**Kick-off: two-arm robotic servicing payload**

An operator of a geostationary servicing spacecraft wants to inspect, hold, move and upgrade satellites that were never built to be serviced. We supply the robotic payload: a deck with two equal arms, their tools, cameras and controls. We build one a year.

**Work**
- Each arm reaches 1.8 m from its shoulder, and works round obstacles and the other arm.
- Each joint turns at 5°/s. The tool is placed within 2 mm.
- On the ground each arm lifts 5 kg at its tip in any position, with nothing carrying its weight.
- Tools are changed in orbit. One clamps a launch adapter ring (flange 32 mm wide, 4 mm lips, 15° undersides) with at least 1.2 kN. Four, in two lengths, hold a 40 mm engine throat.
- Operators see only through cameras, in sun or dark.
- If power or any one stop switch fails, the loaded arms stop and stay put.

**Host and launch**
- 24 M6 screws from below, on a 1194 mm circle.
- 28 V DC: two feeds of 27.5 A and one of 12 A.
- At most 450 kg.
- Stowed: 3.0 m wide, 2.2 m deep and 1.4 m above the host's face. Outside the adapter, 0.3 m is free below that face.
- 8 g sideways on the whole, 20 g on whatever is mounted on the deck. First resonance above 35 Hz.
- The customer's lidar and its electronics give off 45 W, and stay below 40 °C in shade.

**Ground test**
- The payload is run in a thermal-vacuum chamber, with supply and a stop button within the crew's reach. All test equipment comes off without opening the deck.

**Making**
- We are a precision machining and sheet-metal shop. One payload cannot pay for moulds, dies or casting patterns, and our fitters can learn only one kind of joint.
- Hardware cost, without software and qualification: 6 million euros.

---

**1. Ground weight sizes the arms; launch sizes what holds them**

In orbit the arms weigh nothing. The hard cases are an arm held out level on the ground, straight or bent at the elbow, with 5 kg at its tip, and launch at 20 g. My estimate for the first, from link masses and levers, is 600 N m at the shoulder pitch, 250 at the arm roll, 235 at the elbow and 48 at the wrist.

**2. Seven axes, and joints set side by side**

Six axes can place a tool, but then each tool position fixes the elbow. A seventh lets the elbow swing clear of the other arm and of the tools on the deck. Roll and pitch alternate. From shoulder pitch to elbow is 850 mm, on to the wrist pitch 880 and on to the tip 366: 2,096 mm of reach.

Each link carries the next joint across the one before, so the forearm lies 218 mm beside the upper arm and folds back flat. In line, it would have to fold on top and stow higher.

The second arm is the first turned half a turn about the deck's middle. A mirrored arm would need lock lugs of the other hand, and its own harness.

**3. One joint in four sizes**

Every joint has a frameless motor, a 160:1 strain-wave gear, a spring-applied brake and two encoders. The cost aim and the fitters decide this: one way of building serves 14 joints, and the wrist roll borrows the small joint's motor, brake and cap.

| Joint | Asked, N m | Continuous | Peak | Brake × 160 |
|---|---|---|---|---|
| Shoulder pitch | 600 | 630 | 882 | 1,280 |
| Arm roll, elbow | 250, 235 | 322 | 647 | 640 |
| Wrist roll | 48 | 83 | 232 | 99 |
| Wrist pitch, tool roll | 48 at most | 83 | 176 | 99 |

At the shoulder the gear sets the limit: the motor's 8.2 N m × 160 × 0.65 gives 853. The next smaller gear allows 451 N m on average, and fails.

The shoulder's output bearings stand back to back. Their load centres lie 21 + 112.5 × tan 25° = 73 mm apart, so a 660 N m tilt puts 9 kN on a ring. Gear housings and output hubs are titanium, whose shrinkage is near that of the steel races, so these don't bind in the cold.

**4. Tubes and links**

The upper arm is a 120 × 5 mm aluminium tube, the forearm 78 × 3. Even 600 N m puts only about 13 MPa on the upper tube's section at its screw holes, and some three times that at their edges, so stiffness rules. Drawn tube needs no tooling. The angled links are 7075 billet.

**5. The harness goes round the joints**

Nine flat cables, 24 mm wide, serve each arm. The largest gear's shaft bore is 19 mm, so they can't pass through the middle. Those that go on past a joint roll in a spool round it, with a clamp at each end of the loop, and steel bands hold them along the tubes. The price is fat joints.

**6. A sandwich box with tubes under the arms**

The panels have two 1 mm skins on a 28 mm honeycomb core, about 6.8 kg/m². A solid plate of equal bending stiffness would be 17 mm thick and weigh 46 kg/m². Over 11 m² of panel that alone would break the mass limit.

Skins can't take point loads, so hardpoints are bonded between them. A 230 mm thrust tube joins the top and bottom hardpoints under each arm, so both panels carry it. At 8 g, 360 kg with its centre about 0.6 m up asks 2 × 17,000 / (24 × 0.597) = 2.4 kN of the worst host screw; at 407 kg, my heavier estimate, it is 2.7 kN. Each screw has its own bar in the bottom panel, which I estimate bears 7 kN.

**7. Launch bypasses the gears**

Even folded, an arm asks its shoulder for roughly 150 N m per g. At 20 g that is 3 kN m, against a peak of 882. So three cones on each arm sit in posts on the deck, drawn down with 8 kN by release bolts. Five more posts serve flight tools.

**8. The tool roll closes the tool changer**

A separate latch drive would add a motor to each hand. Instead a tool's three pins enter a bayonet, the tool roll turns them 30°, and two sprung bolts drop in. The bolts stay out without power. Three switches must report before a tool is lifted.

A small motor in the hand turns the tool's M10 × 1.5 screw. All five tools share that screw and its cap.
- Ring gripper: 2 kN on the nut becomes 2 × 18/23.2 × cos 15° = 1.5 kN on the flange, less the friction in the jaws. At a friction of 0.15 this takes 5.2 N m of the motor's 6.
- Probes: the 36 mm body passes the throat, and two fingers open to 48 mm behind it.

Each hand has two pods, each with a camera and three lamps, and a six-axis force sensor.

**9. Stopping, heat and ground leads**

Two switches in series feed each arm's motor rail, each with its own stop loop. If either opens, the rail drops and all that arm's brakes close.

A heat pipe takes the 45 W of the lidar and its electronics to a 440 × 318 mm white radiator. At 17 °C that sheds 0.14 × 0.8 × 5.67e-8 × 290⁴ = 45 W.

The host's sockets hang under the deck. On the ground, leads from a test box on the front edge run down a tube through the closed deck and plug in there.

**Making, for one payload**
- Turned: joint housings, hubs, arm bases, posts. The gear housings' bearing seats are ground in line.
- Milled from billet: links, drive boxes, jaws. A link's ring is bored, outlined and drilled in one set-up.
- Sawn: arm tubes, cleats, clamp blocks.
- Laser-cut: skins, brackets, lids. Thrust tubes and test drum are also rolled and welded.
- Reamed together: dowel holes of each hand, and of each arm base with its hardpoint. These sets stay together.
- Film blankets: shaped over patterns and sewn.
- Bought: motors, gears, brakes, bearings, ring encoders, release bolts, cameras, lamps, electronics units, connectors.

**Assembly and service**
1. Build and run in each joint on the bench.
2. Bond the panels. Bolt the bottom one to the test drum; fit the electronics, then the thrust tubes.
3. Close the box except its rear wall, then fit locks, units and tools.
4. Build each arm outward from its base, winding and clamping the harness joint by joint.
5. Plug in the arms and close the rear wall, which stays the service door.
6. Finish the blankets and test. For flight, remove test leads, box, stays and drum from outside.

**Check against the brief**
- Reach 1.8 m: met, 2.1 m. Working round the other arm: to be tested.
- 5°/s: met on paper; at 630 N m the shoulder motor needs 15.4 V for its speed and 7.7 V for its current, 23 of the 28 V.
- 2 mm: to be tested. A 19-bit encoder step is 0.03 mm at full reach; bending and gear play will rule. On the ground the two tubes alone lower the tip by about 4 mm (2 each, at some 400 and 125 N m in their middles), so the controller needs a sag correction, still to be worked out.
- 5 kg on the ground: missed as yet. By estimate only 5% is in hand at the shoulder pitch, and speeding up takes 3 of it. If the arms share the 13% by which my heavier mass sum exceeds the first, it asks 665 N m, over the gear's 630. Its load must be worked out from that sum; above 610 N m the large joint needs the next larger, heavier gear.
- Ring clamp 1.2 kN: 1.5 kN by calculation without friction in the jaws. At 0.15 on their hooks it is 2 × 18/25.8 × 0.93 = 1.3 kN, and their pins take more, so it isn't shown yet. To be tested, since friction in vacuum may use up the motor's margin; then the hand needs a stronger tool motor.
- 40 mm throat: to be tested. The fingers catch 4 mm a side. A key pin standing out of the body, about 6 mm above them, would stop the probe too soon in a throat with a longer straight part. So the pin that keys a probe sits in its holder, and slides in a groove along the probe. That leaves 57 mm of plain body above the fingers of a short probe, and 91 mm on a long one.
- Tool change, and views in sun and dark: to be tested.
- Arms hold after a failure: at the shoulder pitch the brake holds 1,280 / 665 = 1.9 times the heavier load; to be tested.
- Host screws and supply: met, with 24 M6 on 1194 mm. Each arm's motor rail of 20 A and standing rail of 7.5 A make 27.5 A; the deck's units take 173 W and the release unit 4 A, together 10.2 of the 12 A. The controller must keep each arm's motor rail under 20 A.
- 450 kg: not settled. I estimate 360 kg with the test drum, but a piece-by-piece sum comes nearer 407 kg, and a larger shoulder gear would add to it. That sum must be redone with the final gear, and the payload weighed.
- Envelope: met, about 2.67 m wide, 1.9 m deep and 1.17 m high, with 0.22 m below.
- 8 g and 20 g: to be tested. The lock cones' studs are the weak spot in bending: a quarter of an 87 kg arm's load at 20 g, 4.3 kN at 32 mm, puts 275 MPa in them. The joints' plain titanium yields at that, so the cones are of Ti-6Al-4V, which yields at about 830. The 275 is pull alone, as a cone tips on its rim; bending of its 7.6 mm neck, the notch there and the tightening must be added before release.
- 35 Hz: to be tested; I estimate 44 Hz.
- Lidar below 40 °C: to be tested; its radiator runs at 17 °C, but the heat of its electronics must first cross 48 mm of panel to the pipe. Through the outer skin alone their 15 W need 15 × 0.048 / (138 × 0.001 × 0.16) = 33 K, which makes 50 °C: a miss, unless the core and the inner skin are found to carry enough. Otherwise a thicker plate must lead from under them to the pipe.
- Test supply and stop button within reach: met. While the chamber is open, they are 1.12 and 0.84 m above its platform. Once it is shut, the crew has a second stop button outside, beside the supply's switch. It is bought in its own box, with four opening contacts, and belongs to the test supply. Each contact is in series with one of the first button's, so the four loops take eight of the bus lead's 19 contacts through the chamber wall. Both buttons are tried before the chamber is shut.
- Test equipment off with the deck shut: met.
- No moulds, dies or casting patterns, one kind of joint: met.
- 6 million euros: not costed. Equal arms, shared joint parts and stock tube serve it.
- Open: radiation-tolerant chips for the flight boards.

The model that follows still has the shoulder's present gear. The large joint and what is made to fit it (arm base, turret, shoulder link and the first two spools) wait for its load to be worked out.

design.py (build123d, millimetres) builds the pieces and their assembly, and ends with product, the parts list, where each made piece names the folder of its shop programs. Its other words: bodies: what moves as one, the first standing still; joins: how the copies of a body hold; joints: a tree, each at 0 in the pose drawn; stops: copies that meet at the end of a range; loops: pins that close a linkage; couples: gears, screws, belts and cables; springs: their two ends; cables: drawn only; order: each copy with the way it comes from, and how far; show: about six seconds of the product at work; yearly: how many are made in a year; spec: the ratings, loads, sizes and flows of such a product; drives: what moves each axis; tools: tool points with their payload; tolerances: datums, sizes and fits that matter, by piece. Part 1 of 6:

FILE: design.py
"""Two-arm robotic servicing payload: a honeycomb deck with two seven-axis arms, on its test drum."""
import functools
import math
import random
from collections import defaultdict, namedtuple

from build123d import *


# ---------------------------------------------------------------- sizes: fits and screws
FIT = 0.04  # play of a spigot in its bore, taken off the spigot
LINK_FIT = 0.1  # where a link meets a joint: screws and a dowel hold it there
BOND = 0.06  # play of a bonded seat
LEAD = 0.5  # lead-in chamfer
DEBURR = 0.25  # a cut edge that is broken by hand, on a piece too large to tumble
SEAT = 0.01  # a bearing's ground seat is so much tight
SLIDE = 0.03  # play of a motor bearing in aluminium: its ring still slides at -40 C
DOWEL = 0.02  # a dowel's hole is reamed so much under where it is pressed in, and so much over where it slips in
Thread = namedtuple("Thread", "pitch clear head key")
THREAD = {2: Thread(0.4, 2.4, 3.8, 1.5), 2.5: Thread(0.45, 2.9, 4.5, 2), 3: Thread(0.5, 3.4, 5.5, 2.5), 4: Thread(0.7, 4.5, 7, 3),
          5: Thread(0.8, 5.5, 8.5, 4), 6: Thread(1, 6.6, 10, 5), 8: Thread(1.25, 9, 13, 6), 10: Thread(1.5, 11, 16, 8), 12: Thread(1.75, 13.5, 18, 10)}
SCREW_LENGTHS = (4, 5, 6, 8, 10, 12, 16, 20, 25, 30, 35, 40, 45, 50, 55, 60, 65, 70, 80)

# ---------------------------------------------------------------- sizes: the joints, one architecture in four sizes
RATIO, EFFICIENCY, JOINT_SPEED = 160, 0.65, 5  # degrees a second
Gear = namedtuple("Gear", "size od width pcd screw cup pitch_d boss boss_t bore boss_pcd cup_screw hub hub_up shaft key rated average peak grams")
Motor = namedtuple("Motor", "od stack winding gap_d bore rim slots torque constant ohms amps grams")  # constant: N m per A
Brake = namedtuple("Brake", "od length pcd screw sleeve flange disc plate bore hub hub_long key torque amps grams")
Pin = namedtuple("Pin", "d long")
Bearing = namedtuple("Bearing", "name bore od width grams")
Key = namedtuple("Key", "wide long shaft_depth hub_depth")  # DIN 6885 A
AIR_GAP, SHIM, WAVE_T, WAVE_HIGH, BRAKE_RIM = 0.6, 0.5, 0.4, 1.6, 1.5
SPOOL_FLOOR = 2
# A driven or braked wave generator pushes or pulls with up to 400 N. The front motor bearing takes that, clamped by both its rings; the rear one slides.
COVER_T, COVER_DEEP, COVER_SCREW, COVER_ANGLES, SHAFT_SHORT = 2, 5, 2.5, (0, 120, 240), 0.5  # the bearing cover; the shaft ends short of what it clamps
STOP_ANGLE = 172  # a stop pin runs this far each way in the hub's groove
FOOT_ANGLES = (15, 45, 135, 165, 195, 225, 315, 345)  # a link's screws, clear of its ring
DOWEL_ANGLE = 90
BODY_ANGLES = tuple(range(0, 360, 90))  # these screws hold a joint together
MOUNT_ANGLES = tuple(a for a in range(0, 360, 30) if a % 90)  # these also hold it in its link
CUP_ANGLES = tuple(range(0, 360, 45))
BRAKE_ANGLES, CAP_ANGLES = (90, 210, 330), (0, 180)
CAP_FLOOR, CAP_WALL, CAP_LAP = 10, 1.5, 3
BOARD_T, SENSOR_BOARD_D, SENSOR_SCREWS, SENSOR_ROOM = 1.6, 30, 23, (32, 5.5)  # encoder board, and its recess in the cap
MAGNET_D, MAGNET_T, MAGNET_SUNK = 4, 3, 2
MicroD = namedtuple("MicroD", "long screws shell")  # MIL-DTL-83513
WAY_25, WAY_9 = MicroD(30, 24.5, 18.6), MicroD(19.9, 14.4, 8.5)
SOCKET_SCREW = 2  # it passes the flange's holes, which are made for #2-56
PLUG_WIDE, SOCKET_T, PLUG_T, SOCKET_BODY, SOCKET_CUT = 7.8, 3, 4, (20.3, 6.9, 3), (20.8, 7.5, 1.6)  # the socket's rear body; its cut-out, with the corners' radius
HEATER_WIDE, HEATER_T, ENCODER_HOLE, PHASE_HOLE = 16, 0.4, 3.2, 3.4
LEAD_ANGLE, LEAD_GROOVE, BRANCH_ANGLE = 90, (4, 2.5), -45  # the output encoder's lead lies sunk in the housing's nose, and ends with the heater's at a small socket


class Joint:
    """One size of joint. z runs from the face of the output hub toward the motor."""

    def __init__(self, name, gear, motor, brake, bearing, motor_bearing, *, flange, encoder, spread, spline_z, pilot, foot_pcd, foot_screw, foot,
                 pin, stop, stop_out, stop_r, stop_holes, plate, collar, body, ring, spool, lead_r, lead_d, side=-1, twin=None):
        self.name, self.gear, self.motor, self.brake, self.bearing, self.motor_bearing = name, gear, motor, brake, bearing, motor_bearing
        self.flange, self.encoder, self.spread, self.spline_z, self.pilot = flange, encoder, spread, spline_z, pilot
        self.foot_pcd, self.foot_screw, self.foot, self.pin = foot_pcd, foot_screw, foot, pin
        self.stop, self.stop_out, self.stop_r, self.stop_holes = stop, stop_out, stop_r, stop_holes
        self.side = side  # the output encoder's lead runs round on the side that the flat cables leave free
        self.twin = twin or self  # the size whose motor, brake and cap it has
        self.plate, self.collar, self.body, self.ring, self.spool, self.lead_r, self.lead_d = plate, collar, body, ring, spool, lead_r, lead_d
        self.od, self.nose_d, self.foot_d = gear.od + 8, gear.od + 4, foot_pcd + THREAD[foot_screw].head + 7
        self.lip = round((bearing.od - bearing.bore) / 3)  # what a shoulder covers of an output bearing's ring, on diameter
        self.nose_z = flange + 1
        self.front_z = self.nose_z + encoder
        self.rear_z = self.front_z + bearing.width + spread
        self.hub_z = self.rear_z + bearing.width + SHIM
        self.web = 2 * gear.cup_screw + 1
        self.blind = foot_pcd < bearing.bore + self.lip  # the link's screws end under the hub's bearing seat
        self.foot_deep = flange - self.blind
        self.cup_z = spline_z - gear.cup
        self.clamp_t = gear.cup_screw / 2
        self.plate_z = spline_z + gear.width
        self.collar_z = self.plate_z + plate
        self.mount_z = self.collar_z + collar
        self.reach = self.mount_z + ring / 2  # from the axis before to the output face
        self.seat_z = self.plate_z + gear.hub_up + 2.5  # front motor bearing
        self.stack_z = self.seat_z + motor_bearing.width + 5
        self.cover_z, self.cover_pcd = self.seat_z + motor_bearing.width - COVER_DEEP, motor_bearing.od + 16
        self.wall_z = self.stack_z + motor.stack + motor.winding + 2.5  # rear motor bearing
        self.brake_z = self.wall_z + motor_bearing.width + 3
        self.cap_z = self.brake_z + brake.length
        self.end_z = self.cap_z + CAP_FLOOR
        self.shaft_z = self.cap_z + 0.7
        self.gear_key_z = (spline_z + self.plate_z + gear.hub_up) / 2
        self.brake_key_z = self.brake_z + brake.flange + brake.hub_long / 2
        self.end_screw = 6 if gear.shaft > 15 else 4
        self.tapped = 2 * gear.screw + 2
        self.spool_z = spool - SPOOL_FLOOR - 1  # the shoulder that the spool's fixed wall lies on
        self.entry_r = self.od / 2 + 7  # where the harness comes into the spool
        self.lead_z, self.lead_way, self.socket_r = self.nose_z + encoder / 2, 2 * lead_d + 5, lead_r - 2
        # The motor turns at only 133 rpm, where the gear's limit is its largest average torque; at that it still lasts 25,000 hours.
        self.rated, self.peak = (min(g, int(m * RATIO * EFFICIENCY)) for g, m in ((gear.average, motor.torque), (gear.peak, motor.constant * motor.amps)))


# At 70% of their yield and a friction of 0.15, the eight cup screws hold 2100, 1300, 660 and 270 N m.
# The three motors have constants of 1.05, 0.5 and 0.22 N m per root watt. With 0.3, 0.45 and 1 ohm of flat cable, their peak current takes 11, 24 and 22 V,
# and their rated torque at full speed 26, 23 and 13 V.
# At peak torque a stop pin presses on the end of its groove with less than 200 MPa.
# The output bearings stand back to back, with a contact angle of 25 degrees. The large pair's load centres lie 73 apart, so a tilt of 660 N m puts 9 kN on a ring.
LARGE = Joint("Large", Gear(45, 155, 19, 140, 8, 31.3, 114.3, 72, 9.6, 32, 54, 12, 42, 8.2, 19, Key(6, 20, 3.5, 2.8), 402, 630, 882, (1150, 460, 690)),
              Motor(115, 50, 6.5, 87, 72, 2.8, 24, 8.2, 1.1, 1.1, 8, (1467, 683)), Brake(103, 49.8, 90, 5, 9, 7, 7, 6, 19, 30, 20, Key(6, 16, 3.5, 2.8), 8, 1.04, (1787, 144)),
              Bearing("100 x 125 x 13", 100, 125, 13, (142, 165)), Bearing("6805", 25, 37, 7, None), flange=14, encoder=8, spread=8, spline_z=95, pilot=76,
              foot_pcd=124, foot_screw=8, foot=14, pin=6, stop=Pin(8, 45), stop_out=10, stop_r=72, stop_holes=(-50, 0, 50),
              plate=5, collar=10, body=123, ring=32, spool=48, lead_r=54, lead_d=3)
MEDIUM = Joint("Medium", Gear(40, 135, 17, 120, 6, 28.6, 101.6, 64, 8.5, 32, 50, 10, 31.4, 7.4, 14, Key(5, 16, 3, 2.3), 294, 451, 647, (850, 340, 510)),
               Motor(100, 24, 6, 75, 62, 2.5, 24, 3.1, 0.8, 2.6, 8, (715, 262)), Brake(87, 42.3, 72, 4, 8, 6, 6, 5, 14, 24, 18, Key(5, 12, 3, 2.3), 4, 0.83, (1083, 80)),
               Bearing("80 x 100 x 10", 80, 100, 10, (70, 82)), Bearing("6804", 20, 32, 7, None), flange=11, encoder=8, spread=8, spline_z=82, pilot=64,
               foot_pcd=104, foot_screw=6, foot=12, pin=5, stop=Pin(8, 40), stop_out=9, stop_r=62, stop_holes=(-80, -20, 80),
               plate=5, collar=8, body=108, ring=28, spool=40, lead_r=46, lead_d=3, side=1)
SMALL = Joint("Small", Gear(25, 85, 10, 75, 4, 21.8, 63.5, 40, 5.3, 20, 30, 6, 25, 5.2, 11, Key(4, 10, 2.5, 1.8), 67, 108, 176, (210, 84, 126)),
              Motor(60, 32, 4.5, 43, 33, 1.8, 18, 0.8, 0.32, 2.2, 7, (335, 144)), Brake(48, 14, 42, 3, 5, 2, 2.5, 2, 6, 10.5, 8, Key(2, 8, 1.2, 1), 0.62, 0.69, (110, 10)),
              Bearing("50 x 66 x 8", 50, 66, 8, (29, 33)), Bearing("6802", 15, 24, 5, None), flange=8, encoder=6, spread=10, spline_z=67, pilot=38,
              foot_pcd=64, foot_screw=5, foot=8, pin=4, stop=Pin(5, 28), stop_out=6, stop_r=40, stop_holes=(-50, 50),
              plate=4, collar=6, body=66, ring=18, spool=32, lead_r=26.5, lead_d=2)
# The wrist roll carries the whole forearm across its axis, 210 N m under weight and payload; its pair of bearings bears 650 N m.
ROLL = Joint("Roll", Gear(32, 110, 14, 100, 5, 23.8, 81.3, 52, 6.8, 26, 40, 8, 31.4, 6.2, 14, Key(5, 16, 3, 2.3), 137, 216, 372, (445, 178, 267)),
             SMALL.motor, SMALL.brake, Bearing("65 x 85 x 10", 65, 85, 10, (60, 70)), SMALL.motor_bearing, flange=12, encoder=7, spread=10, spline_z=80, pilot=50,
             foot_pcd=64, foot_screw=5, foot=10, pin=4, stop=Pin(6, 28), stop_out=7, stop_r=51, stop_holes=(0,),
             plate=4, collar=6, body=SMALL.body, ring=22, spool=36, lead_r=SMALL.lead_r, lead_d=SMALL.lead_d, twin=SMALL)

# ---------------------------------------------------------------- sizes: the arms
BASE_X, BASE_Y = 305, 105  # the second arm is the first, turned half a turn about the deck's middle
PAYLOAD = 5  # kg at the tip, on the ground
J1_HEIGHT, UPPER_ARM, FOREARM = 236, 850, 880  # deck to J1's face; J2 to J4; J4 to J6
BASE_D, BASE_FLANGE_D, BASE_FLANGE_T, BASE_PCD, BASE_SCREWS, BASE_TOP = 214, 264, 12, 240, 12, LARGE.ring
BASE_SLOT = (88, 36, 14)  # radius, length, width
Spool = namedtuple("Spool", "name joint od lip exit_r finish")  # the flat harness winds between the gear housing and this cover
Link = namedtuple("Link", "name foot ring height lug", defaults=(None,))  # bolted on one joint, it holds the next across it; lug: (angle, radius) of a lock cone's seat
Boom = namedtuple("Boom", "name joint od wall socket screw flange flange_t pcd bolt span link")  # screw: across the tube; bolt: through the flange
SPOOLS = (Spool("J1", LARGE, 256, 282, 112, "aluminium"), Spool("J2", LARGE, 226, 250, 102, "aluminium"), Spool("J3", MEDIUM, 208, 214, 84, "black paint"),
          Spool("J4", MEDIUM, 186, 206, 83, "aluminium"), Spool("J5", ROLL, 168, 174, 70, "black paint"), Spool("J6", SMALL, 132, 146, 57, "gold"),
          Spool("J7", SMALL, 132, 176, 57, "aluminium"))
# The flat cables are printed, 24 wide and 0.3 thick. They lie one upon another, 3.2 thick where all eight pass, and roll on a radius of 8 or more.
FLEX_WIDE, FLEX_T, FLEX_PITCH, FLEX_BEND, FLEX_COUNT = 24, 0.3, 0.4, 5.5, len(SPOOLS) + 2  # one to each joint, two to the hand
SPOOL_WALL, FLEX_WINDOW = 2, (10, 34, 4)  # a window passes a cable with its plug on
# At each window a bar squeezes the cables, wound with silicone tape, against a block; along the tubes steel bands do
CLAMP_BLOCK, CLAMP_BAR, CLAMP_HIGH, CLAMP_WAY, CLAMP_SQUEEZE = (4.5, 47), (6, 37), 8, (4, FLEX_WIDE + 2), 0.3
CLAMP_SCREW, CLAMP_FEET, CLAMP_SCREWS, BAND, BANDS, BAND_END = 2, 41, 31, (CLAMP_HIGH, 0.5), 4, 24  # how far apart the block's and the bar's screws stand; a band's width and thickness
WRAP_COLLAR = (1, 1.5)  # how far it stands out, and its width
SIDE_ENTRY = -90  # cables that come in beside a joint leave the U turn room for its whole range
STOW_DIP, STOW_RISE, LUG_WIDE = 12.5, 3.45, 28  # stowed, the upper arm slopes down and the forearm slopes up
TURRET, SHOULDER = Link("Turret", LARGE, LARGE, 147), Link("Shoulder link", LARGE, MEDIUM, 108)
ELBOW_HEAD, ELBOW = Link("Elbow head", MEDIUM, MEDIUM, 100, (STOW_DIP, 95)), Link("Elbow link", MEDIUM, ROLL, 90)
WRIST = Link("Wrist link", SMALL, SMALL, 75, (180 + STOW_RISE, 62))
UPPER_BOOM = Boom("Upper arm", MEDIUM, 120, 5, 60, 5, 150, 8, 140, 5, UPPER_ARM - MEDIUM.reach - SPOOL_FLOOR - ELBOW_HEAD.height, ELBOW_HEAD)
FORE_BOOM = Boom("Forearm", ROLL, 78, 3, 45, 3, 108, 6, 97, 4, FOREARM - ROLL.reach - SPOOL_FLOOR - WRIST.height, WRIST)
BOOM_SCREWS, BOOM_BOLTS, SOCKET_WALL, SPIGOT, ROOT_RIM = 6, 12, 4, 4, 3
ArmAxis = namedtuple("ArmAxis", "name link joint carrier boom low high middle clock pins entry", defaults=(SIDE_ENTRY,))
# link: what it moves; middle: how its housing is turned; pins: its stops; entry: where the flat cables come into its spool
AXES = (ArmAxis("shoulder turn", "turret", LARGE, None, None, -170, 170, 0, 0, LARGE.stop_holes[1:2]),
        ArmAxis("shoulder pitch", "shoulder", LARGE, TURRET, None, -120, 120, 0, 0, LARGE.stop_holes[::2]),
        ArmAxis("arm roll", "upper arm", MEDIUM, SHOULDER, None, -150, 190, 0, 180, MEDIUM.stop_holes[1:2], 0),
        ArmAxis("elbow", "elbow", MEDIUM, ELBOW_HEAD, UPPER_BOOM, -180, 0, -90, 0, MEDIUM.stop_holes[::2], 0),
        ArmAxis("wrist roll", "forearm", ROLL, ELBOW, None, -170, 170, 0, 0, ROLL.stop_holes),
        ArmAxis("wrist pitch", "wrist", SMALL, WRIST, FORE_BOOM, -120, 120, 0, 0, SMALL.stop_holes),
        ArmAxis("tool roll", "hand", SMALL, WRIST, None, -180, 180, 0, 0, ()))  # it has only its controller's limits
POSE = {"right": (-39, -48, 8, -93, 0, 45, 105), "left": (-29, -42, -2, -96, 0, 54, 120)}
# For launch each arm folds flat, and is bolted down by three cones: at the elbow, the wrist and the hand
STOW = {side: (turn, -90 - STOW_DIP, 180, STOW_DIP - STOW_RISE - 180, 0, STOW_RISE, roll) for side, turn, roll in (("right", 150, 0), ("left", 65, 180))}
HAND_CONE = {"right": 270, "left": 90}  # the flat of the hand that carries it
CONE_D, CONE_TIP, CONE_LONG, CONE_THREAD, CONE_STUD, CONE_RELIEF, CONE_TOMMY, CONE_WINDOW = 22, 12, 35, 10, 13, (7.6, 3), 4.2, 24

# ---------------------------------------------------------------- sizes: bent brackets
# A leg is (flat length, width or (width at its start, at its end), holes (along, across, diameter)); a positive bend folds up.
Bracket = namedtuple("Bracket", "name t legs bends")


def pair(along, apart, d):
    return (along, -apart / 2, d), (along, apart / 2, d)


# ---------------------------------------------------------------- sizes: the hand; z runs from the floor of J7's spool
SENSOR_D, SENSOR_BORE, SENSOR_HIGH, SENSOR_PCD, SENSOR_WINDOW, SENSOR_BEAM = 160, 134, 20, 147, (87, 133, 3.2), 10  # the windows' diameters and corners
GAUGE, GAUGE_TOP, GAUGE_SIDE = (3, 2, 0.2), (46, 64), 48.5  # on each beam two lie at its roots on top, and two on its sides
HAND_FLATS, HAND_BORE, HAND_BAND, HAND_TOP, HAND_FLOOR, HAND_LID, HAND_LID_PCD = 256, 232, 62, 106, 6, 5, 254
OCTAGON, TILE_ANGLES = tuple(22.5 + 45 * k for k in range(8)), (45, 90, 135, 225, 270, 315)
HAND_DOWEL, HAND_DOWEL_PCD = 4, (HAND_FLATS + HAND_BORE) // 2  # two locate the lid, and two the changer on it
CHANGER_D, CHANGER_FLANGE, CHANGER_PCD, CHANGER_TOP, NOSE_D, NOSE_BORE, NOSE_TOP, NOSE_NOTCH = 114, 140, 128, 228, 56, 38, 268, (10, 17.5)
# A tool's three pins go down the nose's notches; the tool roll turns them along the groove to its stop pins, and two sprung bolts drop into the tool's rim.
# The pins stand unevenly, so a tool goes on in one position only: the one in which the bolts find its holes.
NOSE_GROOVE, TOOL_D, TOOL_SOCKET, TOOL_PIN = (47, 7.5), 74, NOSE_TOP - CHANGER_TOP + 1, Pin(6, 12)  # the groove's root and width
GROOVE_Z = (NOSE_TOP - NOSE_NOTCH[1], NOSE_TOP - NOSE_NOTCH[1] + NOSE_GROOVE[1])
BAYONET_ANGLES, BAYONET_TURN, BAYONET_STOP, BAYONET_PLAY = (0, 112, 248), 30, Pin(4, 8), 0.25  # the play of a seated tool's pins under the groove's flank
BAYONET_Z = GROOVE_Z[1] - BAYONET_PLAY - TOOL_PIN.d / 2
RAMP, RAMP_WIDE, RAMP_FLOOR = (6, 1.2), 4.4, 21.5  # length and rise: behind each notch it draws down a tool that stands off
# At the tool roll's peak each bolt carries 2.7 kN: 115 MPa in the changer's roof, 75 in the tool.
LOCK_TURNS, LOCK_R, LOCK_BOLT, LOCK_OUT, LOCK_STROKE, LOCK_CASE, LOCK_SCREWS = (90, 270), 32.5, 6, 7, 8, (24, 28, 39), ((8, -10), (8, 10))
LOCK_HOLE, LOCK_LEAD, NOTCH_ANGLES = 6.6, 1.5, tuple(LOCK_TURNS[1] - BAYONET_TURN - a for a in BAYONET_ANGLES)
TOOL_SENSOR, TOOL_SENSOR_ANGLE, TOOL_SENSOR_SUNK = Pin(4, 25), 30, 0.3  # it sees a tool's rim
DRIVE_D, DRIVE_LONG, DRIVE_BOSS, DRIVE_PCD, DRIVE_SHAFT, DRIVE_OUT, DRIVE_FACE, NOSE_FLOOR = 36, 110, 22, 29, 8, 30, 208, 213  # the changer's gear motor
# The spline gives way where its lobes meet a tool's end on, and springs in as the motor turns.
SPLINE_D, SPLINE_BODY, SPLINE_HOLLOW, SPLINE_LOBE, SPLINE_Z, SPLINE_TRAVEL = 20, 16, (15, 10), 6, (225, 252, 264), 11
SPLINE_PIN, SPLINE_PIN_Z, SPLINE_SLOT, SPLINE_LEAD = Pin(3, 16), 234, 3.1, 1.5
SPLINE_SPRING = (0.6, 7, 21, 27)  # wire, diameter, fitted and free length: 3 N as it sits, 8 N pressed in
AMPLIFIER_SCREWS, AMPLIFIER_Y, AMPLIFIER, AMPLIFIER_BOSS = 92, 67, (82, 70, 24), (76, 28)  # its boss comes up through the lid
AMPLIFIER_SOCKETS = tuple(Pos(x, 0, AMPLIFIER[2]) * Rot(0, 0, 90) for x in (-20, 6, 32))  # for the hand's supply and bus, for its video, and for the strain gauges
BOSS_Y = AMPLIFIER_Y + (AMPLIFIER[1] - AMPLIFIER_BOSS[1]) // 2
BOSS_SOCKETS = tuple(Pos(x, BOSS_Y + y, HAND_TOP + HAND_LID) for x, y in ((19, 7), (-19, 7), (0, -7)))  # for each pod, and for the changer: plugged from outside
CHANGER_HOLE, CHANGER_HOLE_ANGLE, CHANGER_HOLE_Z, CHANGER_GROMMET = 14, 60, 137, 4  # the changer's leads come out here
Unit = namedtuple("Unit", "name what x y high grams")
CAMERA, CAMERA_HOOD, UNIT_SCREWS = Unit("Camera", "machine vision camera with lens, vacuum rated, 28 V 4 W", 64, 64, 108, 520), (58, 40), 30
STUB_D, STUB_LONG, SMALL_PLUG, LAMP_SOCKET_Z = 8, 7, (11, 20), 48  # M8 x 1 sockets to IEC 61076-2-104 on the hands' cameras, the lamps and the release bolts
DECK_CAMERA = CAMERA._replace(name="Deck camera")
TALL_LAMP, SIDE_LAMP = Unit("Flood lamp", "LED flood lamp 28 V 14 W", 48, 74, 112, 420), Unit("Spot lamp", "LED spot lamp 28 V 6 W", 66, 44, 72, 230)
POD_UNITS = ((CAMERA, 58, 0), (TALL_LAMP, 120, 0), (SIDE_LAMP, 62, -61), (SIDE_LAMP, 62, 61))
POD_FLARE, POD_WIDE = 22, 96  # along the shelf: it widens up to the first, and narrows from the second on


def pod_holes(start, end):
    return tuple((u - start + du, v, 4.5) for _, u, v in POD_UNITS if start < u < end for du in (-UNIT_SCREWS / 2, UNIT_SCREWS / 2))


POD_BOLTS, POD_DOWELS = pair(7, 48, THREAD[5].clear) + pair(23, 88, THREAD[5].clear), pair(15, 20, HAND_DOWEL + DOWEL)
POD_BRACKET = Bracket("Camera pod bracket", 4, ((30, 104, POD_BOLTS + POD_DOWELS), (POD_FLARE, (104, 168), ()), (POD_WIDE - POD_FLARE, 168, pod_holes(POD_FLARE, POD_WIDE)),
                                                (48, (168, 74), pod_holes(POD_WIDE, math.inf))), (104, 0, 0))
POD_TOP = 104
GUSSET_ASIDE, GUSSET_REACH, GUSSET_TIP = 35.5, 94, 8  # one is welded in the bend on each side of the camera: the pod rings above 100 Hz

# ---------------------------------------------------------------- sizes: the deck
DECK_X, DECK_Y, DECK_BOTTOM, DECK_TOP = 1980, 1780, 460, 1108
DOOR_GAP = 1  # over and under the rear wall
PANEL, SKIN, INSERT_D, INSERT_SUNK = 30, 1, 20, 10
# An insert is a spool with a flange under each skin, potted in the core: that shears at 2.7 kN, and none carries more than 0.5 at 20 g.
INSERT_FLANGE, INSERT_WAIST, POTTING_D, CORE_PLAY = (30, 2), 16, 34, 0.2  # the flange: diameter and thickness
WALL_HIGH = DECK_TOP - DECK_BOTTOM - 2 * PANEL
HALF_X, HALF_Y, WALL_MIDDLE = DECK_X // 2, DECK_Y // 2, (DECK_BOTTOM + DECK_TOP) // 2
PANELS = {"Top": (DECK_X, DECK_Y), "Bottom": (DECK_X, DECK_Y), "Front": (DECK_X, WALL_HIGH), "Rear": (DECK_X, WALL_HIGH - 2 * DOOR_GAP),
          "Left": (DECK_Y - 2 * PANEL, WALL_HIGH), "Right": (DECK_Y - 2 * PANEL, WALL_HIGH)}
CORE_DENSITY = 50e-6  # g per mm3
LEAD_HOLE, LEAD_BEHIND = 30, 26  # a cable goes into the deck under its unit, or behind its bracket
PORT_NECK, PORT_THREAD, PORT_LONG, PORT_PLUG, PORT_PITCH = 20, 16, 10, (22, 28), (25, 40)  # a unit's round socket stands out of the panel, where a hand reaches its plug
CLEAT, CLEAT_T, CLEAT_LONG, CLEAT_HOLE = 40, 10, 80, 25
LONG_CLEATS, END_CLEATS, CORNER_CLEATS = (-720, -300, 300, 720), (-260, 260), (-150, 150)
HARDPOINT_D, HARDPOINT_BORE = 280, 190  # under each arm, in the top and the bottom panel
# A tube joins each pair of hardpoints, so that both panels and the adapter ring carry the arms: they sag 0.13, and the deck rings at 44 Hz.
THRUST_D, THRUST_T, THRUST_RING, THRUST_PCD, THRUST_SCREWS, THRUST_WINDOW = 230, 3, 10, 260, 12, (50, 110, 230)  # the window's angle, bottom and top
# The payload is bolted from below, outside the drum or the host's adapter, to a ring of bars in its bottom panel. Each bar bears 7 kN; 8 g sideways ask 2.5.
DRUM_D, DRUM_T, DRUM_RING_T, DRUM_FOOT, DRUM_HEAD, DRUM_PCD, DRUM_SCREWS = 1150, 3, 10, (1130, 1400), (1130, 1230), 1194, 24  # the circle of a 1194 launch adapter
ADAPTER_BAR, FOOT_HOLES = (16, 146), (1300, 48, 56)  # a bar's width and length; the holes that lighten the foot ring: circle, number, diameter
SAWN_PLAY = 0.6  # of a bar's sawn length in the core; the adhesive fills it

# the drive boxes: seven servo boards and a power board in each
BOARD_X, BOARD_Y, BOARD_HOLES, BOARD_PITCH, BOARD_GRID = 100, 80, (92, 72), (110, 90), (4, 2)
RAIL_PLUG, MOTOR_PLUG, BRAKE_PLUG, ENCODER_PLUG = (-30, 31), (4, 33), (27, -33), (-4, -33)  # on a servo board
SUPPLY_STUDS, STOP_PLUG = ((30, 31), (16, 31)), (-28, 32)  # on the power board: plus and return; stop loops and bus
OUTLETS = tuple((x, y) for y in (-17, -32) for x in (-30, -10, 10, 30))  # one for each servo board, and one for the hand
BOARD_BEARS = BOARD_HOLES[0] / 2 - 4  # beyond this a board lies on the box's ribs, and its underside has no copper
BOX_X, BOX_Y, BOX_HIGH, BOX_WALL, BOX_FLOOR, BOX_BOSS, BOX_FOOT, BOX_LID = 470, 210, 44, 9, 4, 6, 18, 4
BOX_AT, GLAND_AT, GLAND_D = (270, 170), (200, 74), 20  # the supply and the bus come in at the gland
COMPUTER, COMPUTER_AT = Unit("Control computer", "rugged computer with CAN and camera ports, 28 V 40 W", 240, 160, 90, 3600), (0, -440)
RELEASE_UNIT, RELEASE_AT = Unit("Release unit", "firing unit for 12 release bolts, armed by command, 28 V 4 A", 200, 100, 50, 1100), (0, 480)
PORT_ROWS = {COMPUTER: (9, 2), RELEASE_UNIT: (7, 2)}
VIDEO_SOCKETS = tuple(Pos(x, COMPUTER.y / 2 - 16, COMPUTER.high) for x in (60, -60))  # for the right and the left hand
# The host's supply and bus are plugged into four sockets under the deck, outside the adapter ring
SOCKET_HOLE, SOCKET_FLAT, SOCKET_THREAD, SOCKET_COUPLING = 28.9, 27.6, 28, 25  # MIL-DTL-38999 series III, shell 15, jam nut
SOCKET_ROW = (-82.5, -27.5, 27.5, 82.5)
HOST_BRACKET = Bracket("Host bracket", 3, ((36, 230, pair(14, 190, 6.6)), (66, 230, tuple((38, v, SOCKET_HOLE) for v in SOCKET_ROW))), (90,))
HOST_ANGLE, HOST_R, HOST_HOLE, HOST_HOLE_BEHIND = -45, 700, 60, 44

# what stands on the deck
WIDE_UNIT = Unit("Video unit", "video processing unit 28 V 20 W", 196, 116, 112, 2600)
SMALL_UNIT = Unit("Sensor unit", "sensor electronics unit 28 V 8 W", 100, 116, 132, 1500)
TALL_UNIT = Unit("Inertial unit", "inertial measurement unit 28 V 12 W", 124, 116, 172, 2500)
LIDAR = Unit("Lidar", "flash lidar 28 V 30 W", 150, 130, 78, 2200)
FRONT_UNIT = Unit("Lidar electronics", "lidar electronics unit 28 V 15 W", 160, 44, 62, 700)
UNIT_FOOT, UNIT_EAR = 5, 16
Post = namedtuple("Post", "name d high pcd finish spots")  # finish: the metal whose colour the anodised aluminium is dyed
# Six launch locks stand under the stowed arms' cones. Those at these spots hold flight tools
HAND_POST = Post("Launch lock", 48, 96, 62, "titanium", ((-490, -752), (-430, -818)))
ELBOW_POST = Post("Low launch lock", 64, 76, 78, "copper", ((112, -740), (432, -810)))
WRIST_POST = Post("Tall launch lock", 44, 162, 62, "gold", ((772, -800),))
POSTS = (ELBOW_POST, WRIST_POST, HAND_POST)
POST_FLANGE, POST_WEB, POST_LEAD_HOLE = (14, 8), 14, 18  # the flange: more than its screws' circle across, and its thickness
# The release bolt goes in and out by a window in the post's back, where a spanner reaches its hexagon to draw it to 8 kN
RELEASE_D, RELEASE_LONG, RELEASE_STUB, RELEASE_HEX, POST_WINDOW, RELEASE_SCREW_R = 24, 32, 6, (10, 8), (25, 52, 5.2), 17
# Each lock stands on a hardpoint in the top panel. Round those of the arms the core bears 715 and 505 N m; 20 g sideways ask 375 at the elbow and 265 at the wrist.
Hardpoint = namedtuple("Hardpoint", "name pcd d")
HUB_MORE, RIB, RIBS, RIB_CORNER = 16, 4, 8, 5.5  # the hub is so much more than the screws' circle across
ARM_HARDPOINTS = {h.pcd: h for h in (Hardpoint("Elbow lock hardpoint", ELBOW_POST.pcd, 190), Hardpoint("Wrist lock hardpoint", WRIST_POST.pcd, 160))}
TOOL_HARDPOINTS = {pcd: Hardpoint(f"{size} tool lock hardpoint", pcd, pcd + HUB_MORE) for size, pcd in (("Large", ELBOW_POST.pcd), ("Small", WRIST_POST.pcd))}
CUP_D, CUP_HIGH = 48, 96
DOME_AT, DOME_D, DOME_HIGH, DOME_FLOOR = (-672, -828), 104, 36, 12
LOCK_BRACKET = Bracket("Lock bracket", 4, ((40, 130, pair(14, 90, 6.6)), (100, (130, 60), ((72, 0, 24),))), (80,))
LOCK_BRACKETS = ((-330, -640), (287, -600))
TOWER_AT, TOWER_D, TOWER_WALL, TOWER_HIGH, TOWER_WINDOW, TOWER_PLUG = (-160, -700), 76, 3, 280, (54, 60, 205), 22
FEED_AT, FEED_D, FEED_WALL = (240, -770), 64, 2  # the test cables go down a tube here, and are drawn out with their plugs on
CAMERA_STAND = Bracket("Camera stand", 4, ((36, 70, pair(13, 44, 6.6)), (58, 70, ()), (62, 70, ((20, 0, 4.5), (20 + UNIT_SCREWS, 0, 4.5)))), (90, -90))
CAMERA_STAND_AT, CAMERA_TURN = (-645, -610), -52
CAMERA_HANGER = Bracket("Camera hanger", 4, ((100, 70, pair(14, 44, 6.6)), (140, 70, ((72, 0, 4.5), (72 + UNIT_SCREWS, 0, 4.5)))), (90,))
CAMERA_HANGER_AT = (-930, -640)
LAMP_SHELF = Bracket("Lamp shelf", 4, ((84, 110, pair(14, 70, 6.6)), (190, 110, tuple((u + du, 0, 4.5) for u in (66, 140) for du in (-UNIT_SCREWS / 2, UNIT_SCREWS / 2)))), (-52,))
LAMP_SHELF_AT = (930, -450)
STALK_D, DISC_D, CAP_D = 10, 68, 42
STALKS = ((-955, -800, "disc", 165), (-925, -858, "cap", 180), (-885, -845, "cap", 215), (-815, -862, "disc", 180),
          (828, -858, "cap", 180), (895, -835, "disc", 165), (958, -790, "disc", 110), (868, -770, "cap", 165))

# the tool pods on the ends of the deck, and the holster on top
POD_Y, POD_Z, POD_MOUNT, POD_MOUNT_PCD, POD_SCREWS = 300, 940, (128, 96), 64, (50, 92)
POD_GROOVES, POD_GROOVE_ROOT = ((44, 50), (60, 66), (76, 82)), 122
HOLDER_SPOTS, HOLDER_DOWEL, HOLDER_DOWEL_R, POD_CUP = ((48, 42), (108, -42)), Pin(4, 16), 28, 48
POD_SHELF = Bracket("Pod shelf", 10, ((110, 130, pair(30, POD_SCREWS[1], 6.6) + pair(30 + POD_SCREWS[0], POD_SCREWS[1], 6.6)), (3, 130, ()), (8, (130, 200), ()),
                                     (212, 200, ((POD_CUP, 0, 6), *(h for u, v in HOLDER_SPOTS for h in ((u, v, 6.6), (u + HOLDER_DOWEL_R, v, HOLDER_DOWEL.d + DOWEL)))))), (90, 0, 0))
# A cheek is welded to each edge of the shelf's upright, and runs on under the shelf: with both probes it rings at about 100 Hz.
CHEEK_T, CHEEK_TOP, CHEEK_BEHIND, CHEEK_REACH, CHEEK_DEEP, CHEEK_TIP = 5, (12, 12), 16, 190, 40, 14  # its top: where it begins, and its width there
PROBES = (("Long probe", 238), ("Short probe", 204))
# A probe's screw draws a rod, whose pin swings two barbed fingers out behind the throat of a nozzle, or under its holder's two pins
PROBE_D, PROBE_TIP, PROBE_CONE, PROBE_BORE, PROBE_FLOOR, PROBE_SLOT, PROBE_KEY, PROBE_KEY_Z = 36, 24, 40, 16.2, 8, (11, 67), Pin(6, 16), 60
PROBE_GROOVE = (6.6, 14.5)  # the holder's pin slides in it: its width, and how far its floor lies from the axis
FINGER_T, FINGER_PIVOT, FINGER_PIN, FINGER_R, FINGER_BARB, FINGER_SWING = 4, 22, 46, 40, 37, 12  # its top is an arc about the pivot, so that a pull doesn't turn it
ROD_D, ROD_LOW, ROD_FORK, ROD_SPARE, ROD_TAPPED, FINGER_ROOM = 16, 40, 74, 10, 36, 2 * FINGER_T + 0.3
HOLDER_D, HOLDER_HIGH, HOLDER_FLOOR, HOLDER_WAY = 70, 84, 12, (9, 32)  # the way for the fingers: width and depth
HOLDER_CATCH, CATCH_ANGLE, CATCH_PLAY = Pin(5, 28), 30, 0.3  # a pin lies over each finger's arc
HOLSTER_AT, HOLSTER_FOOT, HOLSTER_PCD, HOLSTER_NECK = (-786, -700), 160, 140, 116
HOLSTER_D, HOLSTER_DISC, HOLSTER_HIGH, HOLSTER_FLOOR, RAIL_SCREWS = 190, 44, 100, 26, 52
HOLSTER_SUNK = 20  # of the screws that hold it on the deck

# the ring gripper that is stowed in the holster; z = 0 is its palm
RAIL_WIDE, RAIL_WEB, RAIL_LIP, RAIL_HIGH, RAIL_LONG, RAIL_SLOPE = 32, 14, 4, 30, 70, 15  # a length of adapter ring, with its 15 degree clamp-band face
GRIP_D, GRIP_HIGH, GRIP_BORE, GRIP_ROOF, GRIP_PCD, JAW_T, JAW_PIVOT, JAW_PIN = 96, 50, 40, 42, 60, 10, (32, 18), (14, 18)
NUT_LOW, NUT_TRAVEL, NUT_SPARE, GRIP_THREAD, GRIP_PITCH, GRIP_COLLAR, GRIP_CAP = 6, 6, 2, 10, 1.5, (30, 6), 56  # the jaws close before the nut's spare travel is used
GRIP_HEAD, TOOL_TURNS = GRIP_HIGH + GRIP_CAP - TOOL_SOCKET + 15, NUT_TRAVEL / GRIP_PITCH * 360

# the test box
TEST_X, TEST_BACK, TEST_ROOF_Y, TEST_LOW, TEST_HIGH = -76, -935, -780, 760, 434
UMBILICAL = ((400, -1300, 4), (60, -1300, 4), (-140, -1150, 50), (-192, -1115, 240), (-184, -1115, 480), (-113, -1115, 760), (-96, -1060, 1010))  # its way up from the floor
TEST_FLOOR, TEST_CUP = (256, 160), 72
TEST_PLUG_Z, STOP_AT, PORT_D, PORT_PCD, PORT_SCREWS = 1120, (60, 842), 104, 88, 16
TEST_PLATE, TEST_COVER, TEST_COVERS, TRIM_T = (220, 56), (48, 104), ((26, 966), (80, 966), (-30, 835)), 1
STAY_D, STAY_STUD, STAY_RELIEF, STAY_SPOTS = 16, 14, (4.4, 3), ((-100, 782), (100, 782))  # two stays prop the box's foot against the wall
TEST_BODY = Bracket("Test box body", 3, ((18, TEST_HIGH, ()), (146, TEST_HIGH, ()), (238, TEST_HIGH, ()), (146, TEST_HIGH, ()), (18, TEST_HIGH, ())), (-90, 90, 90, -90))
TEST_ROOF = Bracket("Test box roof", 3, ((36, 322, pair(14, 240, 6.6)), (74, 322, ()), (266, 322, ()), (18, 322, ())), (90, -90, -90))

# ---------------------------------------------------------------- sizes: the arms' blankets
# A blanket is sewn from sleeves. A sleeve's row is (along, radius or (half width, half height, shift), depth of the crinkles).
CLOTH = 1  # all layers of film and scrim together
Sleeve = namedtuple("Sleeve", "at rows step full sides", defaults=(24, 2, 0))  # step: length of a crinkle; full: 2 is round, 4 nearly square
Blanket = namedtuple("Blanket", "name sleeves mouth pads boom", defaults=(None,))  # open at z = 0 and at x = mouth; pads: (place, tile) of its radiator tiles
Tile = namedtuple("Tile", "name wide high")
TILE_T, PAD_DEEP, TILE_HOLE, TILE_RIM = 3, 45, 3.2, 6
STRAP_D, STRAP_WINDOW, STRAP_ASIDE = 8, 18, 20  # a copper braid from each motor to its tile; on a seam it lies aside
BIG_TILE, SMALL_TILE, HAND_TILE = Tile("Large radiator tile", 90, 64), Tile("Small radiator tile", 70, 56), Tile("Hand tile", 84, 34)
NECK = Plane((0, 0, 0), x_dir=(0, 0, 1), z_dir=(1, 0, 0))


def barrel(height):
    return Plane.XY.offset(height)


def facing(origin, normal):
    return Location(Plane(origin, z_dir=normal, x_dir=Vector(normal).cross(Vector(0, 0, 1)) if abs(normal[2]) < 1 else (1, 0, 0)))


ELBOW_Z, WRIST_Z = UPPER_BOOM.span + ELBOW_HEAD.height, FORE_BOOM.span + WRIST.height
BASE_SLEEVE = Sleeve(NECK, ((-8, 146, 0), (10, 146, 1), (60, 143, 5), (150, 140, 3), (215, 139, 1), (245, 139, 0)), 36)
BASE_WRAP_HIGH = J1_HEIGHT - 4
BLANKETS = (
    Blanket("Turret blanket", (Sleeve(NECK, ((-8, 139, 0), (10, 139, 0), (110, 139, 4), (215, 137, 5), (250, 124, 5), (268, 85, 5), (274, 30, 3)), 34),
                               Sleeve(barrel(TURRET.height), ((0, 112, 2), (90, 122, 2), (132, 122, 0), (152, 122, 0)), 34),
                               Sleeve(barrel(TURRET.height - 14), ((-180, 30, 3), (-174, (66, 54, 0), 4), (-90, (80, 62, 0), 5)), 28, 4)),
            143, ((facing((-28, -150, 140), (-0.2, -1, 0)), SMALL_TILE),)),
    Blanket("Shoulder blanket", (Sleeve(barrel(SHOULDER.height), ((-140, 40, 4), (-134, 86, 4), (-95, 90, 6), (-55, 100, 6), (40, 102, 4), (76, 104, 0), (94, 104, 0))),
                                 Sleeve(NECK, ((-8, (118, 100, -16), 0), (12, (118, 100, -16), 0), (60, (112, 96, -16), 5), (125, (84, 84, -10), 3)), 28)),
            86, ((facing((-77, -77, 185), (-0.3, -0.7, 0.7)), BIG_TILE),)),
    Blanket("Upper arm blanket", (Sleeve(NECK, ((-8, 95, 0), (12, 95, 0), (110, 92, 4), (185, 88, 5), (206, 73, 3), (500, 72, 3), (550, 77, 3), (610, 80, 5), (720, 84, 4)), 48),
                                  Sleeve(barrel(ELBOW_Z), ((-114, 40, 4), (-106, 82, 5), (-60, 97, 5), (40, 103, 3), (108, 101, 0), (132, 101, 0))),
                                  Sleeve(Plane((-35, 0, ELBOW_Z - 45), x_dir=(0, 0.8, -0.6), z_dir=(1, 0, 0)), ((10, (50, 56, 0), 3), (90, (42, 54, 0), 3), (134, (24, 44, 0), 2)), 28, 3)),
            124, ((facing((-25, 92, ELBOW_Z + 66), (0, 0.8, 0.6)), BIG_TILE),), UPPER_BOOM),
    Blanket("Elbow blanket", (Sleeve(barrel(ELBOW.height), ((-118, 30, 3), (-112, 58, 4), (-70, 68, 5), (-25, 83, 4), (35, 85, 3), (69, 86, 0), (87, 86, 0)), 23),
                              Sleeve(NECK, ((-8, (97, 81, -16), 0), (10, (97, 81, -16), 0), (50, (90, 78, -16), 4), (100, (66, 66, -8), 3)))),
            79, ((facing((-60, 0, 178), (-0.35, 0, 0.9)), SMALL_TILE),)),
    Blanket("Forearm blanket", (Sleeve(NECK, ((-8, (71, 76, -7), 0), (24, (71, 76, -7), 0), (70, 61, 4), (115, 53, 3), (560, 52, 3), (630, 57, 4), (740, 62, 5), (826, 58, 4),
                                              (850, 30, 3)), 40),
                                Sleeve(barrel(WRIST_Z), ((-94, 28, 3), (-88, 58, 4), (-30, 69, 4), (45, 71, 3), (80, 71, 0), (102, 71, 0)), 22)),
            94, ((facing((0, 0, WRIST_Z + 96), (0, 0, 1)), BIG_TILE),), FORE_BOOM),
    Blanket("Wrist blanket", (Sleeve(barrel(WRIST.height), ((-94, 30, 2), (-88, 62, 3), (-40, 69, 4), (45, 71, 3), (80, 72, 0), (102, 72, 0)), 26),
                              Sleeve(NECK, ((-8, 70, 0), (10, 70, 0), (40, 67, 3), (85, 56, 3)))),
            94, ((facing((-48, 0, 156), (-0.1, 0, 0.99)), SMALL_TILE),)))

# ---------------------------------------------------------------- sizes: hoods, open at z = 0 and, if they have a mouth, at z = mouth
Hood = namedtuple("Hood", "name finish sleeves mouth pads", defaults=(None, ()))


def box_sleeve(x, y, high, deep=5, at=NECK):
    return Sleeve(at, ((-8, (y, x, 0), 0), (8, (y, x, 0), 0), (high - 26, (y - 2, x - 2, 0), deep), (high - 4, (y - 12, x - 12, 0), deep), (high, (y / 3, x / 3, 0), deep)), 34, 7, 26)


def over(x, y):
    return Plane((x, y, 0), x_dir=(0, 0, 1), z_dir=(1, 0, 0))


HAND_HOOD = Hood("Hand blanket", "gold", (Sleeve(NECK, ((-8, 84, 0), (6, 84, 0), (30, 110, 4), (52, 130, 1), (70, 133, 0)), 22),), HAND_BAND - 2)
WIDE_HOOD, SMALL_HOOD = Hood("Wide hood", "black plastic", (box_sleeve(122, 94, 146),)), Hood("Small hood", "black plastic", (box_sleeve(72, 94, 166),))
TALL_HOOD = Hood("Tall hood", "black plastic", (box_sleeve(84, 94, 210, 6),))
CORNER_HOOD = Hood("Corner hood", "black plastic", (box_sleeve(80, 94, 164, 6), Sleeve(over(-36, 0), ((145, 34, 2), (178, 30, 3), (192, 14, 2)), 20, 2, 12)))
FEED_HOOD = Hood("Feed collar", "black plastic", (box_sleeve(76, 52, 70),), 56)
TOP_UNITS = ((WIDE_UNIT, WIDE_HOOD, -130, -470), (SMALL_UNIT, SMALL_HOOD, 85, -470), (SMALL_UNIT, SMALL_HOOD, 504, -650), (TALL_UNIT, TALL_HOOD, 668, -640),
             (SMALL_UNIT, CORNER_HOOD, 885, -650))
HOLSTER_HOOD = Hood("Holster blanket", "gold", (Sleeve(NECK, ((-8, 92, 0), (6, 92, 0), (40, 82, 3), (70, 72, 1), (90, 66, 0)), 30),), 76)
POD_HOOD = Hood("Pod blanket", "gold", (Sleeve(NECK, ((-8, (96, 112, 0), 0), (8, (96, 112, 0), 0), (100, (92, 96, -14), 6), (176, (88, 80, -26), 3), (205, (86, 76, -28), 0)), 30, 3.5),),
                190, ((facing((-6, 104, 88), (0, 1, 0)) * Rot(0, 0, 90), BIG_TILE),))
POD_HOOD_AT = 100
CUP_HOOD = Hood("Cup blanket", "gold", (Sleeve(NECK, ((-8, 56, 0), (6, 56, 0), (45, 52, 3), (78, 46, 1), (96, 44, 0))),), 82)
SIDE_HOOD = Hood("Side hood", "black plastic", (Sleeve(NECK, ((-8, (128, 170, 0), 0), (8, (128, 170, 0), 0), (110, (120, 152, 14), 7), (205, (100, 104, 50), 7), (252, (62, 62, 72), 5),
                                                           (260, (22, 22, 74), 2)), 40, 3, 28),))
SIDE_UNIT_AT = (-200, 790)  # y, z on the right end
LIDAR_AT, FRONT_UNIT_AT, LIDAR_LENS = (872, 912), (660, 976), (-44, 46, 44, 118)  # x, z on the front; the lens: x, y, diameter, height
PIPE_D, PIPE_Z, PIPE_START, PIPE_OFF, PIPE_BEND, PIPE_SADDLE, PIPE_FLANGE = 8, 875, 570, 10, 24, 30, 2  # off: its axis from the outer faces of both walls
RADIATOR, RADIATOR_EDGE, RADIATOR_OFF, RADIATOR_SCREWS, RADIATOR_POST = (440, 318), 10, 15, (340, 250), 16  # edge: from the deck's front
LIDAR_HOOD = Hood("Lidar hood", "black plastic", (box_sleeve(100, 118, 104, 4), Sleeve(over(*LIDAR_LENS[:2]), ((82, 31, 0), (130, 29, 0)), 24, 2, 16)),
                  LIDAR_LENS[3], ((facing((-42, -42, 110), (0, 0, 1)), SMALL_TILE),))
FRONT_HOOD = Hood("Front hood", "black plastic", (box_sleeve(106, 58, 90, 4),))
SKIRT_Z, DRUM_WRAP = 322, Sleeve(NECK, ((-8, 686, 0), (8, 686, 2), (160, 680, 15), (290, 678, 13), (340, 678, 0)), 150, 2, 84)
SKIRT = Sleeve(NECK, ((-10, (706, 706, 0), 0), (6, (712, 716, 0), 3), (60, (770, 800, 0), 9), (118, (820, 890, 0), 6), (150, (826, 900, 0), 0)), 70, 2.6, 64)

# ---------------------------------------------------------------- sizes: draped blankets
# A fold is (x, z, x, z of its two ends, width, height, sag); most fan out from the tape that holds the film.
HEM_Z, PATCH_X, PATCH_Z, STRIP_Y = 1040, 545, 785, 430

FRONT_FOLDS = ((-950, 1020, -690, 500, 80, 17, -40), (-965, 1000, -880, 640, 56, 12, -12), (-840, 1020, -660, 520, 60, 10, -8), (-760, 1025, -650, 620, 40, 7, 6),
               (-680, 1025, -625, 490, 76, 20, 8), (-660, 1010, -345, 525, 60, 13, -95), (-590, 1030, -338, 530, 100, 22, 10), (-520, 1028, -235, 800, 70, 14, -22),
               (-480, 1030, -230, 930, 50, 11, -18), (-975, 770, -905, 635, 30, 7, 0), (-900, 625, -650, 490, 46, 10, -8), (-895, 612, -760, 486, 30, 7, -6),
               (-975, 540, -910, 620, 30, 6, 0), (-880, 700, -660, 510, 40, 8, 8), (-620, 640, -345, 515, 44, 8, -26), (-615, 500, -350, 505, 30, 6, -6),
               (-325, 525, -130, 740, 52, 9, 8), (-320, 515, -90, 640, 40, 9, -6), (-315, 500, -70, 530, 34, 7, -8), (25, 580, 360, 490, 50, 10, 14),
               (20, 570, 190, 486, 34, 7, 0), (25, 595, 150, 760, 48, 10, -10), (130, 690, 300, 720, 60, 12, 26), (170, 600, 290, 700, 44, 9, -12),
               (330, 1025, 125, 935, 44, 9, 10), (328, 1020, 150, 800, 56, 11, -8), (332, 1018, 270, 740, 46, 13, 0), (338, 1018, 400, 490, 58, 17, -6),
               (270, 800, 385, 490, 50, 13, 8), (344, 1018, 480, 500, 60, 10, 6), (348, 1020, 535, 690, 70, 18, -4), (352, 1026, 535, 860, 44, 10, -4),
               (400, 1028, 535, 950, 30, 6, 0), (450, 770, 680, 490, 74, 13, -14), (585, 775, 600, 540, 34, 7, 0), (610, 775, 790, 560, 60, 11, -14),
               (660, 778, 905, 570, 64, 16, -16), (770, 770, 910, 620, 40, 9, 4), (925, 775, 965, 510, 40, 10, -6), (720, 500, 950, 500, 30, 6, 6))
SIDE_FOLDS = ((40, 1020, 230, 490, 70, 16, -24), (235, 1025, 240, 500, 64, 14, 10), (425, 1020, 255, 495, 70, 17, 22), (30, 760, 200, 490, 40, 8, -10),
              (435, 730, 280, 490, 40, 8, 10), (60, 1025, 220, 900, 40, 8, -14))
Drape = namedtuple("Drape", "name finish x0 x1 z0 z1 folds")


def hem_folds(half):
    dice = random.Random(half)
    return tuple((x, HEM_Z + 12 + 44 * (k % 2), x + dice.randrange(90, 150), HEM_Z + 56 - 44 * (k % 2), 30, dice.randrange(7, 13), dice.randrange(-6, 7))
                 for k, x in enumerate(range(14 - half, half - 150, 62)))


FRONT_DRAPE = Drape("Front blanket", "silver", -HALF_X, PATCH_X, DECK_BOTTOM, HEM_Z, FRONT_FOLDS)
CORNER_DRAPE = Drape("Front corner blanket", "silver", PATCH_X, HALF_X, DECK_BOTTOM, PATCH_Z, FRONT_FOLDS)
REAR_DRAPE = Drape("Rear blanket", "silver", -HALF_X, HALF_X, DECK_BOTTOM, HEM_Z, FRONT_FOLDS)
SIDE_DRAPE = Drape("Side blanket", "silver", 0, HALF_Y - STRIP_Y, DECK_BOTTOM, HEM_Z, SIDE_FOLDS)
LOW_SIDE_DRAPE = SIDE_DRAPE._replace(name="Low side blanket", z1=PIPE_Z - RADIATOR[1] // 2 - 6)  # under the radiator
LONG_HEM = Drape("Long hem", "black plastic", -HALF_X, HALF_X, HEM_Z, DECK_TOP, hem_folds(HALF_X))
END_HEM = Drape("End hem", "black plastic", -HALF_Y, HALF_Y, HEM_Z, DECK_TOP, hem_folds(HALF_Y))
TAPE_T, TAPE_WIDE = 0.5, 10
TAPE_LENGTHS = {"Long tape": DECK_X, "Edge tape": 556, "Seam tape": 500, "Patch tape": 230, "Lidar tape": 100, "Tape tab": 24}
TAPES = (("Long tape", 0, DECK_BOTTOM + 5, 0, FRONT_DRAPE.name), ("Edge tape", 5 - HALF_X, 750, 90, FRONT_DRAPE.name), ("Edge tape", HALF_X - 5, 750, 90, CORNER_DRAPE.name),
         ("Seam tape", -720, HEM_Z, 0, FRONT_DRAPE.name), ("Patch tape", PATCH_X, 915, 90, FRONT_DRAPE.name), ("Patch tape", 860, PATCH_Z, 0, CORNER_DRAPE.name),
         ("Tape tab", 337, HEM_Z - 3, 90, FRONT_DRAPE.name), ("Lidar tape", 758, 860, 90, "Front patch"), ("Tape tab", 580, 902, 30, "Front patch"),
         ("Tape tab", 750, 798, 20, "Front patch"))  # (tape, x, z, angle, what it lies on)
Overlay = namedtuple("Overlay", "name x z long wide turn")  # it follows the folds of the front blanket
FOLD_TAPES = (Overlay("Corner fold tape", -915, 600, 120, 24, 48), Overlay("Left fold tape", -636, 488, 34, 26, 90), Overlay("Middle fold tape", -335, 510, 76, 24, 95),
              Overlay("Box fold tape", -55, 527, 112, 26, 90), Overlay("Outer hem tape", -935, 1022, 30, 24, 0), Overlay("Middle hem tape", -835, 1024, 56, 20, 0),
              Overlay("Inner hem tape", -668, 1018, 32, 24, 90), Overlay("Side patch tape", 112, 815, 250, 12, 90), Overlay("Low patch tape", 62, 696, 86, 12, 0),
              Overlay("Square tape", -94, 635, 60, 50, 0), Overlay("Cup tape", -104, 703, 60, 26, 90), Overlay("Fan tape", 15, 574, 40, 26, 80), Overlay("Fan hem tape", -575, 1024, 50, 20, 0))
BOX_PATCH = Overlay("Black patch", 72, 821, 236, 66, 90)
HOOD_TAPES = {"Tall hood tape": (TALL_HOOD, -48, 160, 56, 30), "Corner hood tape": (CORNER_HOOD, -56, 80, 26, 100)}  # on a hood's front: x, z, width, height


# ================================================================ sketches and patterns
UP = (Align.CENTER, Align.CENTER, Align.MIN)
DOWN = (Align.CENTER, Align.CENTER, Align.MAX)
FLIP, ACROSS = Rot(180, 0, 0), Rot(90, 0, 0)
ALONG_X = Location(Plane((0, 0, 0), x_dir=(0, 0, 1), z_dir=(1, 0, 0)))


def half_section(*corners):
    """Half the section of a round piece about z. A corner is (diameter, z), or (diameter, z, chamfer)."""
    spots, points = [Vector(c[0] / 2, c[1]) for c in corners], []
    for k, (corner, spot) in enumerate(zip(corners, spots)):
        beside = (spots[k - 1], spots[(k + 1) % len(spots)])
        points += [spot + (other - spot).normalized() * corner[2] for other in beside] if len(corner) > 2 else [spot]
    with BuildSketch(Plane.XZ) as section:
        with BuildLine():
            Polyline(*points, close=True)
        make_face()
    return section.sketch


def ring_section(bore, od, z0, z1, lead=LEAD):
    return half_section((bore, z0, lead), (od, z0, lead), (od, z1, lead), (bore, z1, lead))


def circle_of(pcd, angles, z=0):
    return [Rot(0, 0, a) * Pos(pcd / 2, 0, z) for a in angles]


def evenly(count, start=0):
    return [start + k * 360 / count for k in range(count)]


def screw_length(most):
    return max(n for n in SCREW_LENGTHS if n <= most + 0.01)


def run_out(d):
    """How much deeper than its thread a blind hole is drilled."""
    return math.ceil(3 * THREAD[d].pitch)


# ================================================================ standard parts
@functools.cache
def make_screw(d, length):
    """ISO 4762 cap screw."""
    head, key = THREAD[d].head, THREAD[d].key
    with BuildPart() as screw:
        revolve(half_section((0, -length), (d, -length, d / 10), (d, 0), (head, 0), (head, d, d / 10), (0, d)), Axis.Z)
        with BuildSketch(Plane.XY.offset(d)):
            RegularPolygon(key / 2, 6, major_radius=False)
        extrude(amount=-d / 2, mode=Mode.SUBTRACT)
    return screw.part


def make_pin(d, length):
    with BuildPart() as pin:
        revolve(half_section((0, 0), (d, 0, d / 10), (d, length, d / 10), (0, length)), Axis.Z)
    return pin.part


def make_key(key):
    with BuildPart() as piece:
        with BuildSketch():
            SlotOverall(key.long, key.wide)
        extrude(amount=key.wide)
    return piece.part


def make_magnet():
    with BuildPart() as magnet:
        Cylinder(MAGNET_D / 2, MAGNET_T, align=UP)
    return magnet.part


def make_outer_ring(b):
    pitch, ball = (b.bore + b.od) / 2, (b.od - b.bore) / 4
    with BuildPart() as ring:
        revolve(ring_section(pitch + 0.6 * ball, b.od, 0, b.width, 0.3), Axis.Z)
        with Locations((0, 0, b.width / 2)):
            Torus(pitch / 2, 0.54 * ball, mode=Mode.SUBTRACT)
    return ring.part


def make_inner_ring(b):
    """The row of balls is drawn as a ring on the inner race."""
    pitch, ball = (b.bore + b.od) / 2, (b.od - b.bore) / 4
    with BuildPart() as ring:
        revolve(ring_section(b.bore, pitch - 0.6 * ball, 0, b.width, 0.3), Axis.Z)
        with Locations((0, 0, b.width / 2)):
            Torus(pitch / 2, 0.46 * ball)
    return ring.part


def make_motor_bearing_outer(b):
    with BuildPart() as ring:
        revolve(ring_section(b.bore + (b.od - b.bore) / 3 + 0.2, b.od, 0, b.width, 0.3), Axis.Z)
    return ring.part


def make_motor_bearing_inner(b):
    with BuildPart() as ring:
        revolve(ring_section(b.bore, b.bore + (b.od - b.bore) / 3, 0, b.width, 0.3), Axis.Z)
    return ring.part


# ================================================================ a joint: bought units, in the joint's coordinates
def make_circular_spline(j):
    g = j.gear
    with BuildPart() as ring:
        revolve(ring_section(g.pitch_d + 0.2, g.od, j.spline_z, j.plate_z), Axis.Z)  # the fine teeth are drawn smooth
        with Locations(*circle_of(g.pcd, BODY_ANGLES + MOUNT_ANGLES)):
            Hole(THREAD[g.screw].clear / 2, j.plate_z)
    return ring.part


def make_flexspline(j):
    g, z = j.gear, j.cup_z
    d, t = g.pitch_d - 0.7, round(0.012 * g.pitch_d, 1)
    with BuildPart() as cup:
        revolve(half_section((g.bore, z, 0.3), (g.boss, z), (g.boss, z + t), (d, z + t, 3 * t), (d, j.plate_z), (d - 2 * t, j.plate_z),
                             (d - 2 * t, z + 2 * t, 2.4 * t), (g.boss, z + 2 * t), (g.boss, z + g.boss_t), (g.bore, z + g.boss_t)), Axis.Z)
        with Locations(*circle_of(g.boss_pcd, CUP_ANGLES)):
            Hole(THREAD[g.cup_screw].clear / 2, j.plate_z)
    return cup.part


def make_wave_generator(j):
    g, face, top = j.gear, j.plate_z - 0.3, j.plate_z + j.gear.hub_up
    d, race, ball = round(0.95 * g.pitch_d, 1), round(0.82 * g.pitch_d), round(0.06 * g.pitch_d)
    with BuildPart() as plug:
        revolve(half_section((g.shaft, j.spline_z), (d, j.spline_z, LEAD), (d, face), (race + ball, face), (race + ball, face - ball), (race - ball, face - ball),
                             (race - ball, face), (g.hub, face), (g.hub, top), (g.shaft, top, 0.3)), Axis.Z)
        Box(g.shaft / 2 + g.key.hub_depth, g.key.wide, top, align=(Align.MIN, Align.CENTER, Align.MIN), mode=Mode.SUBTRACT)
    return plug.part
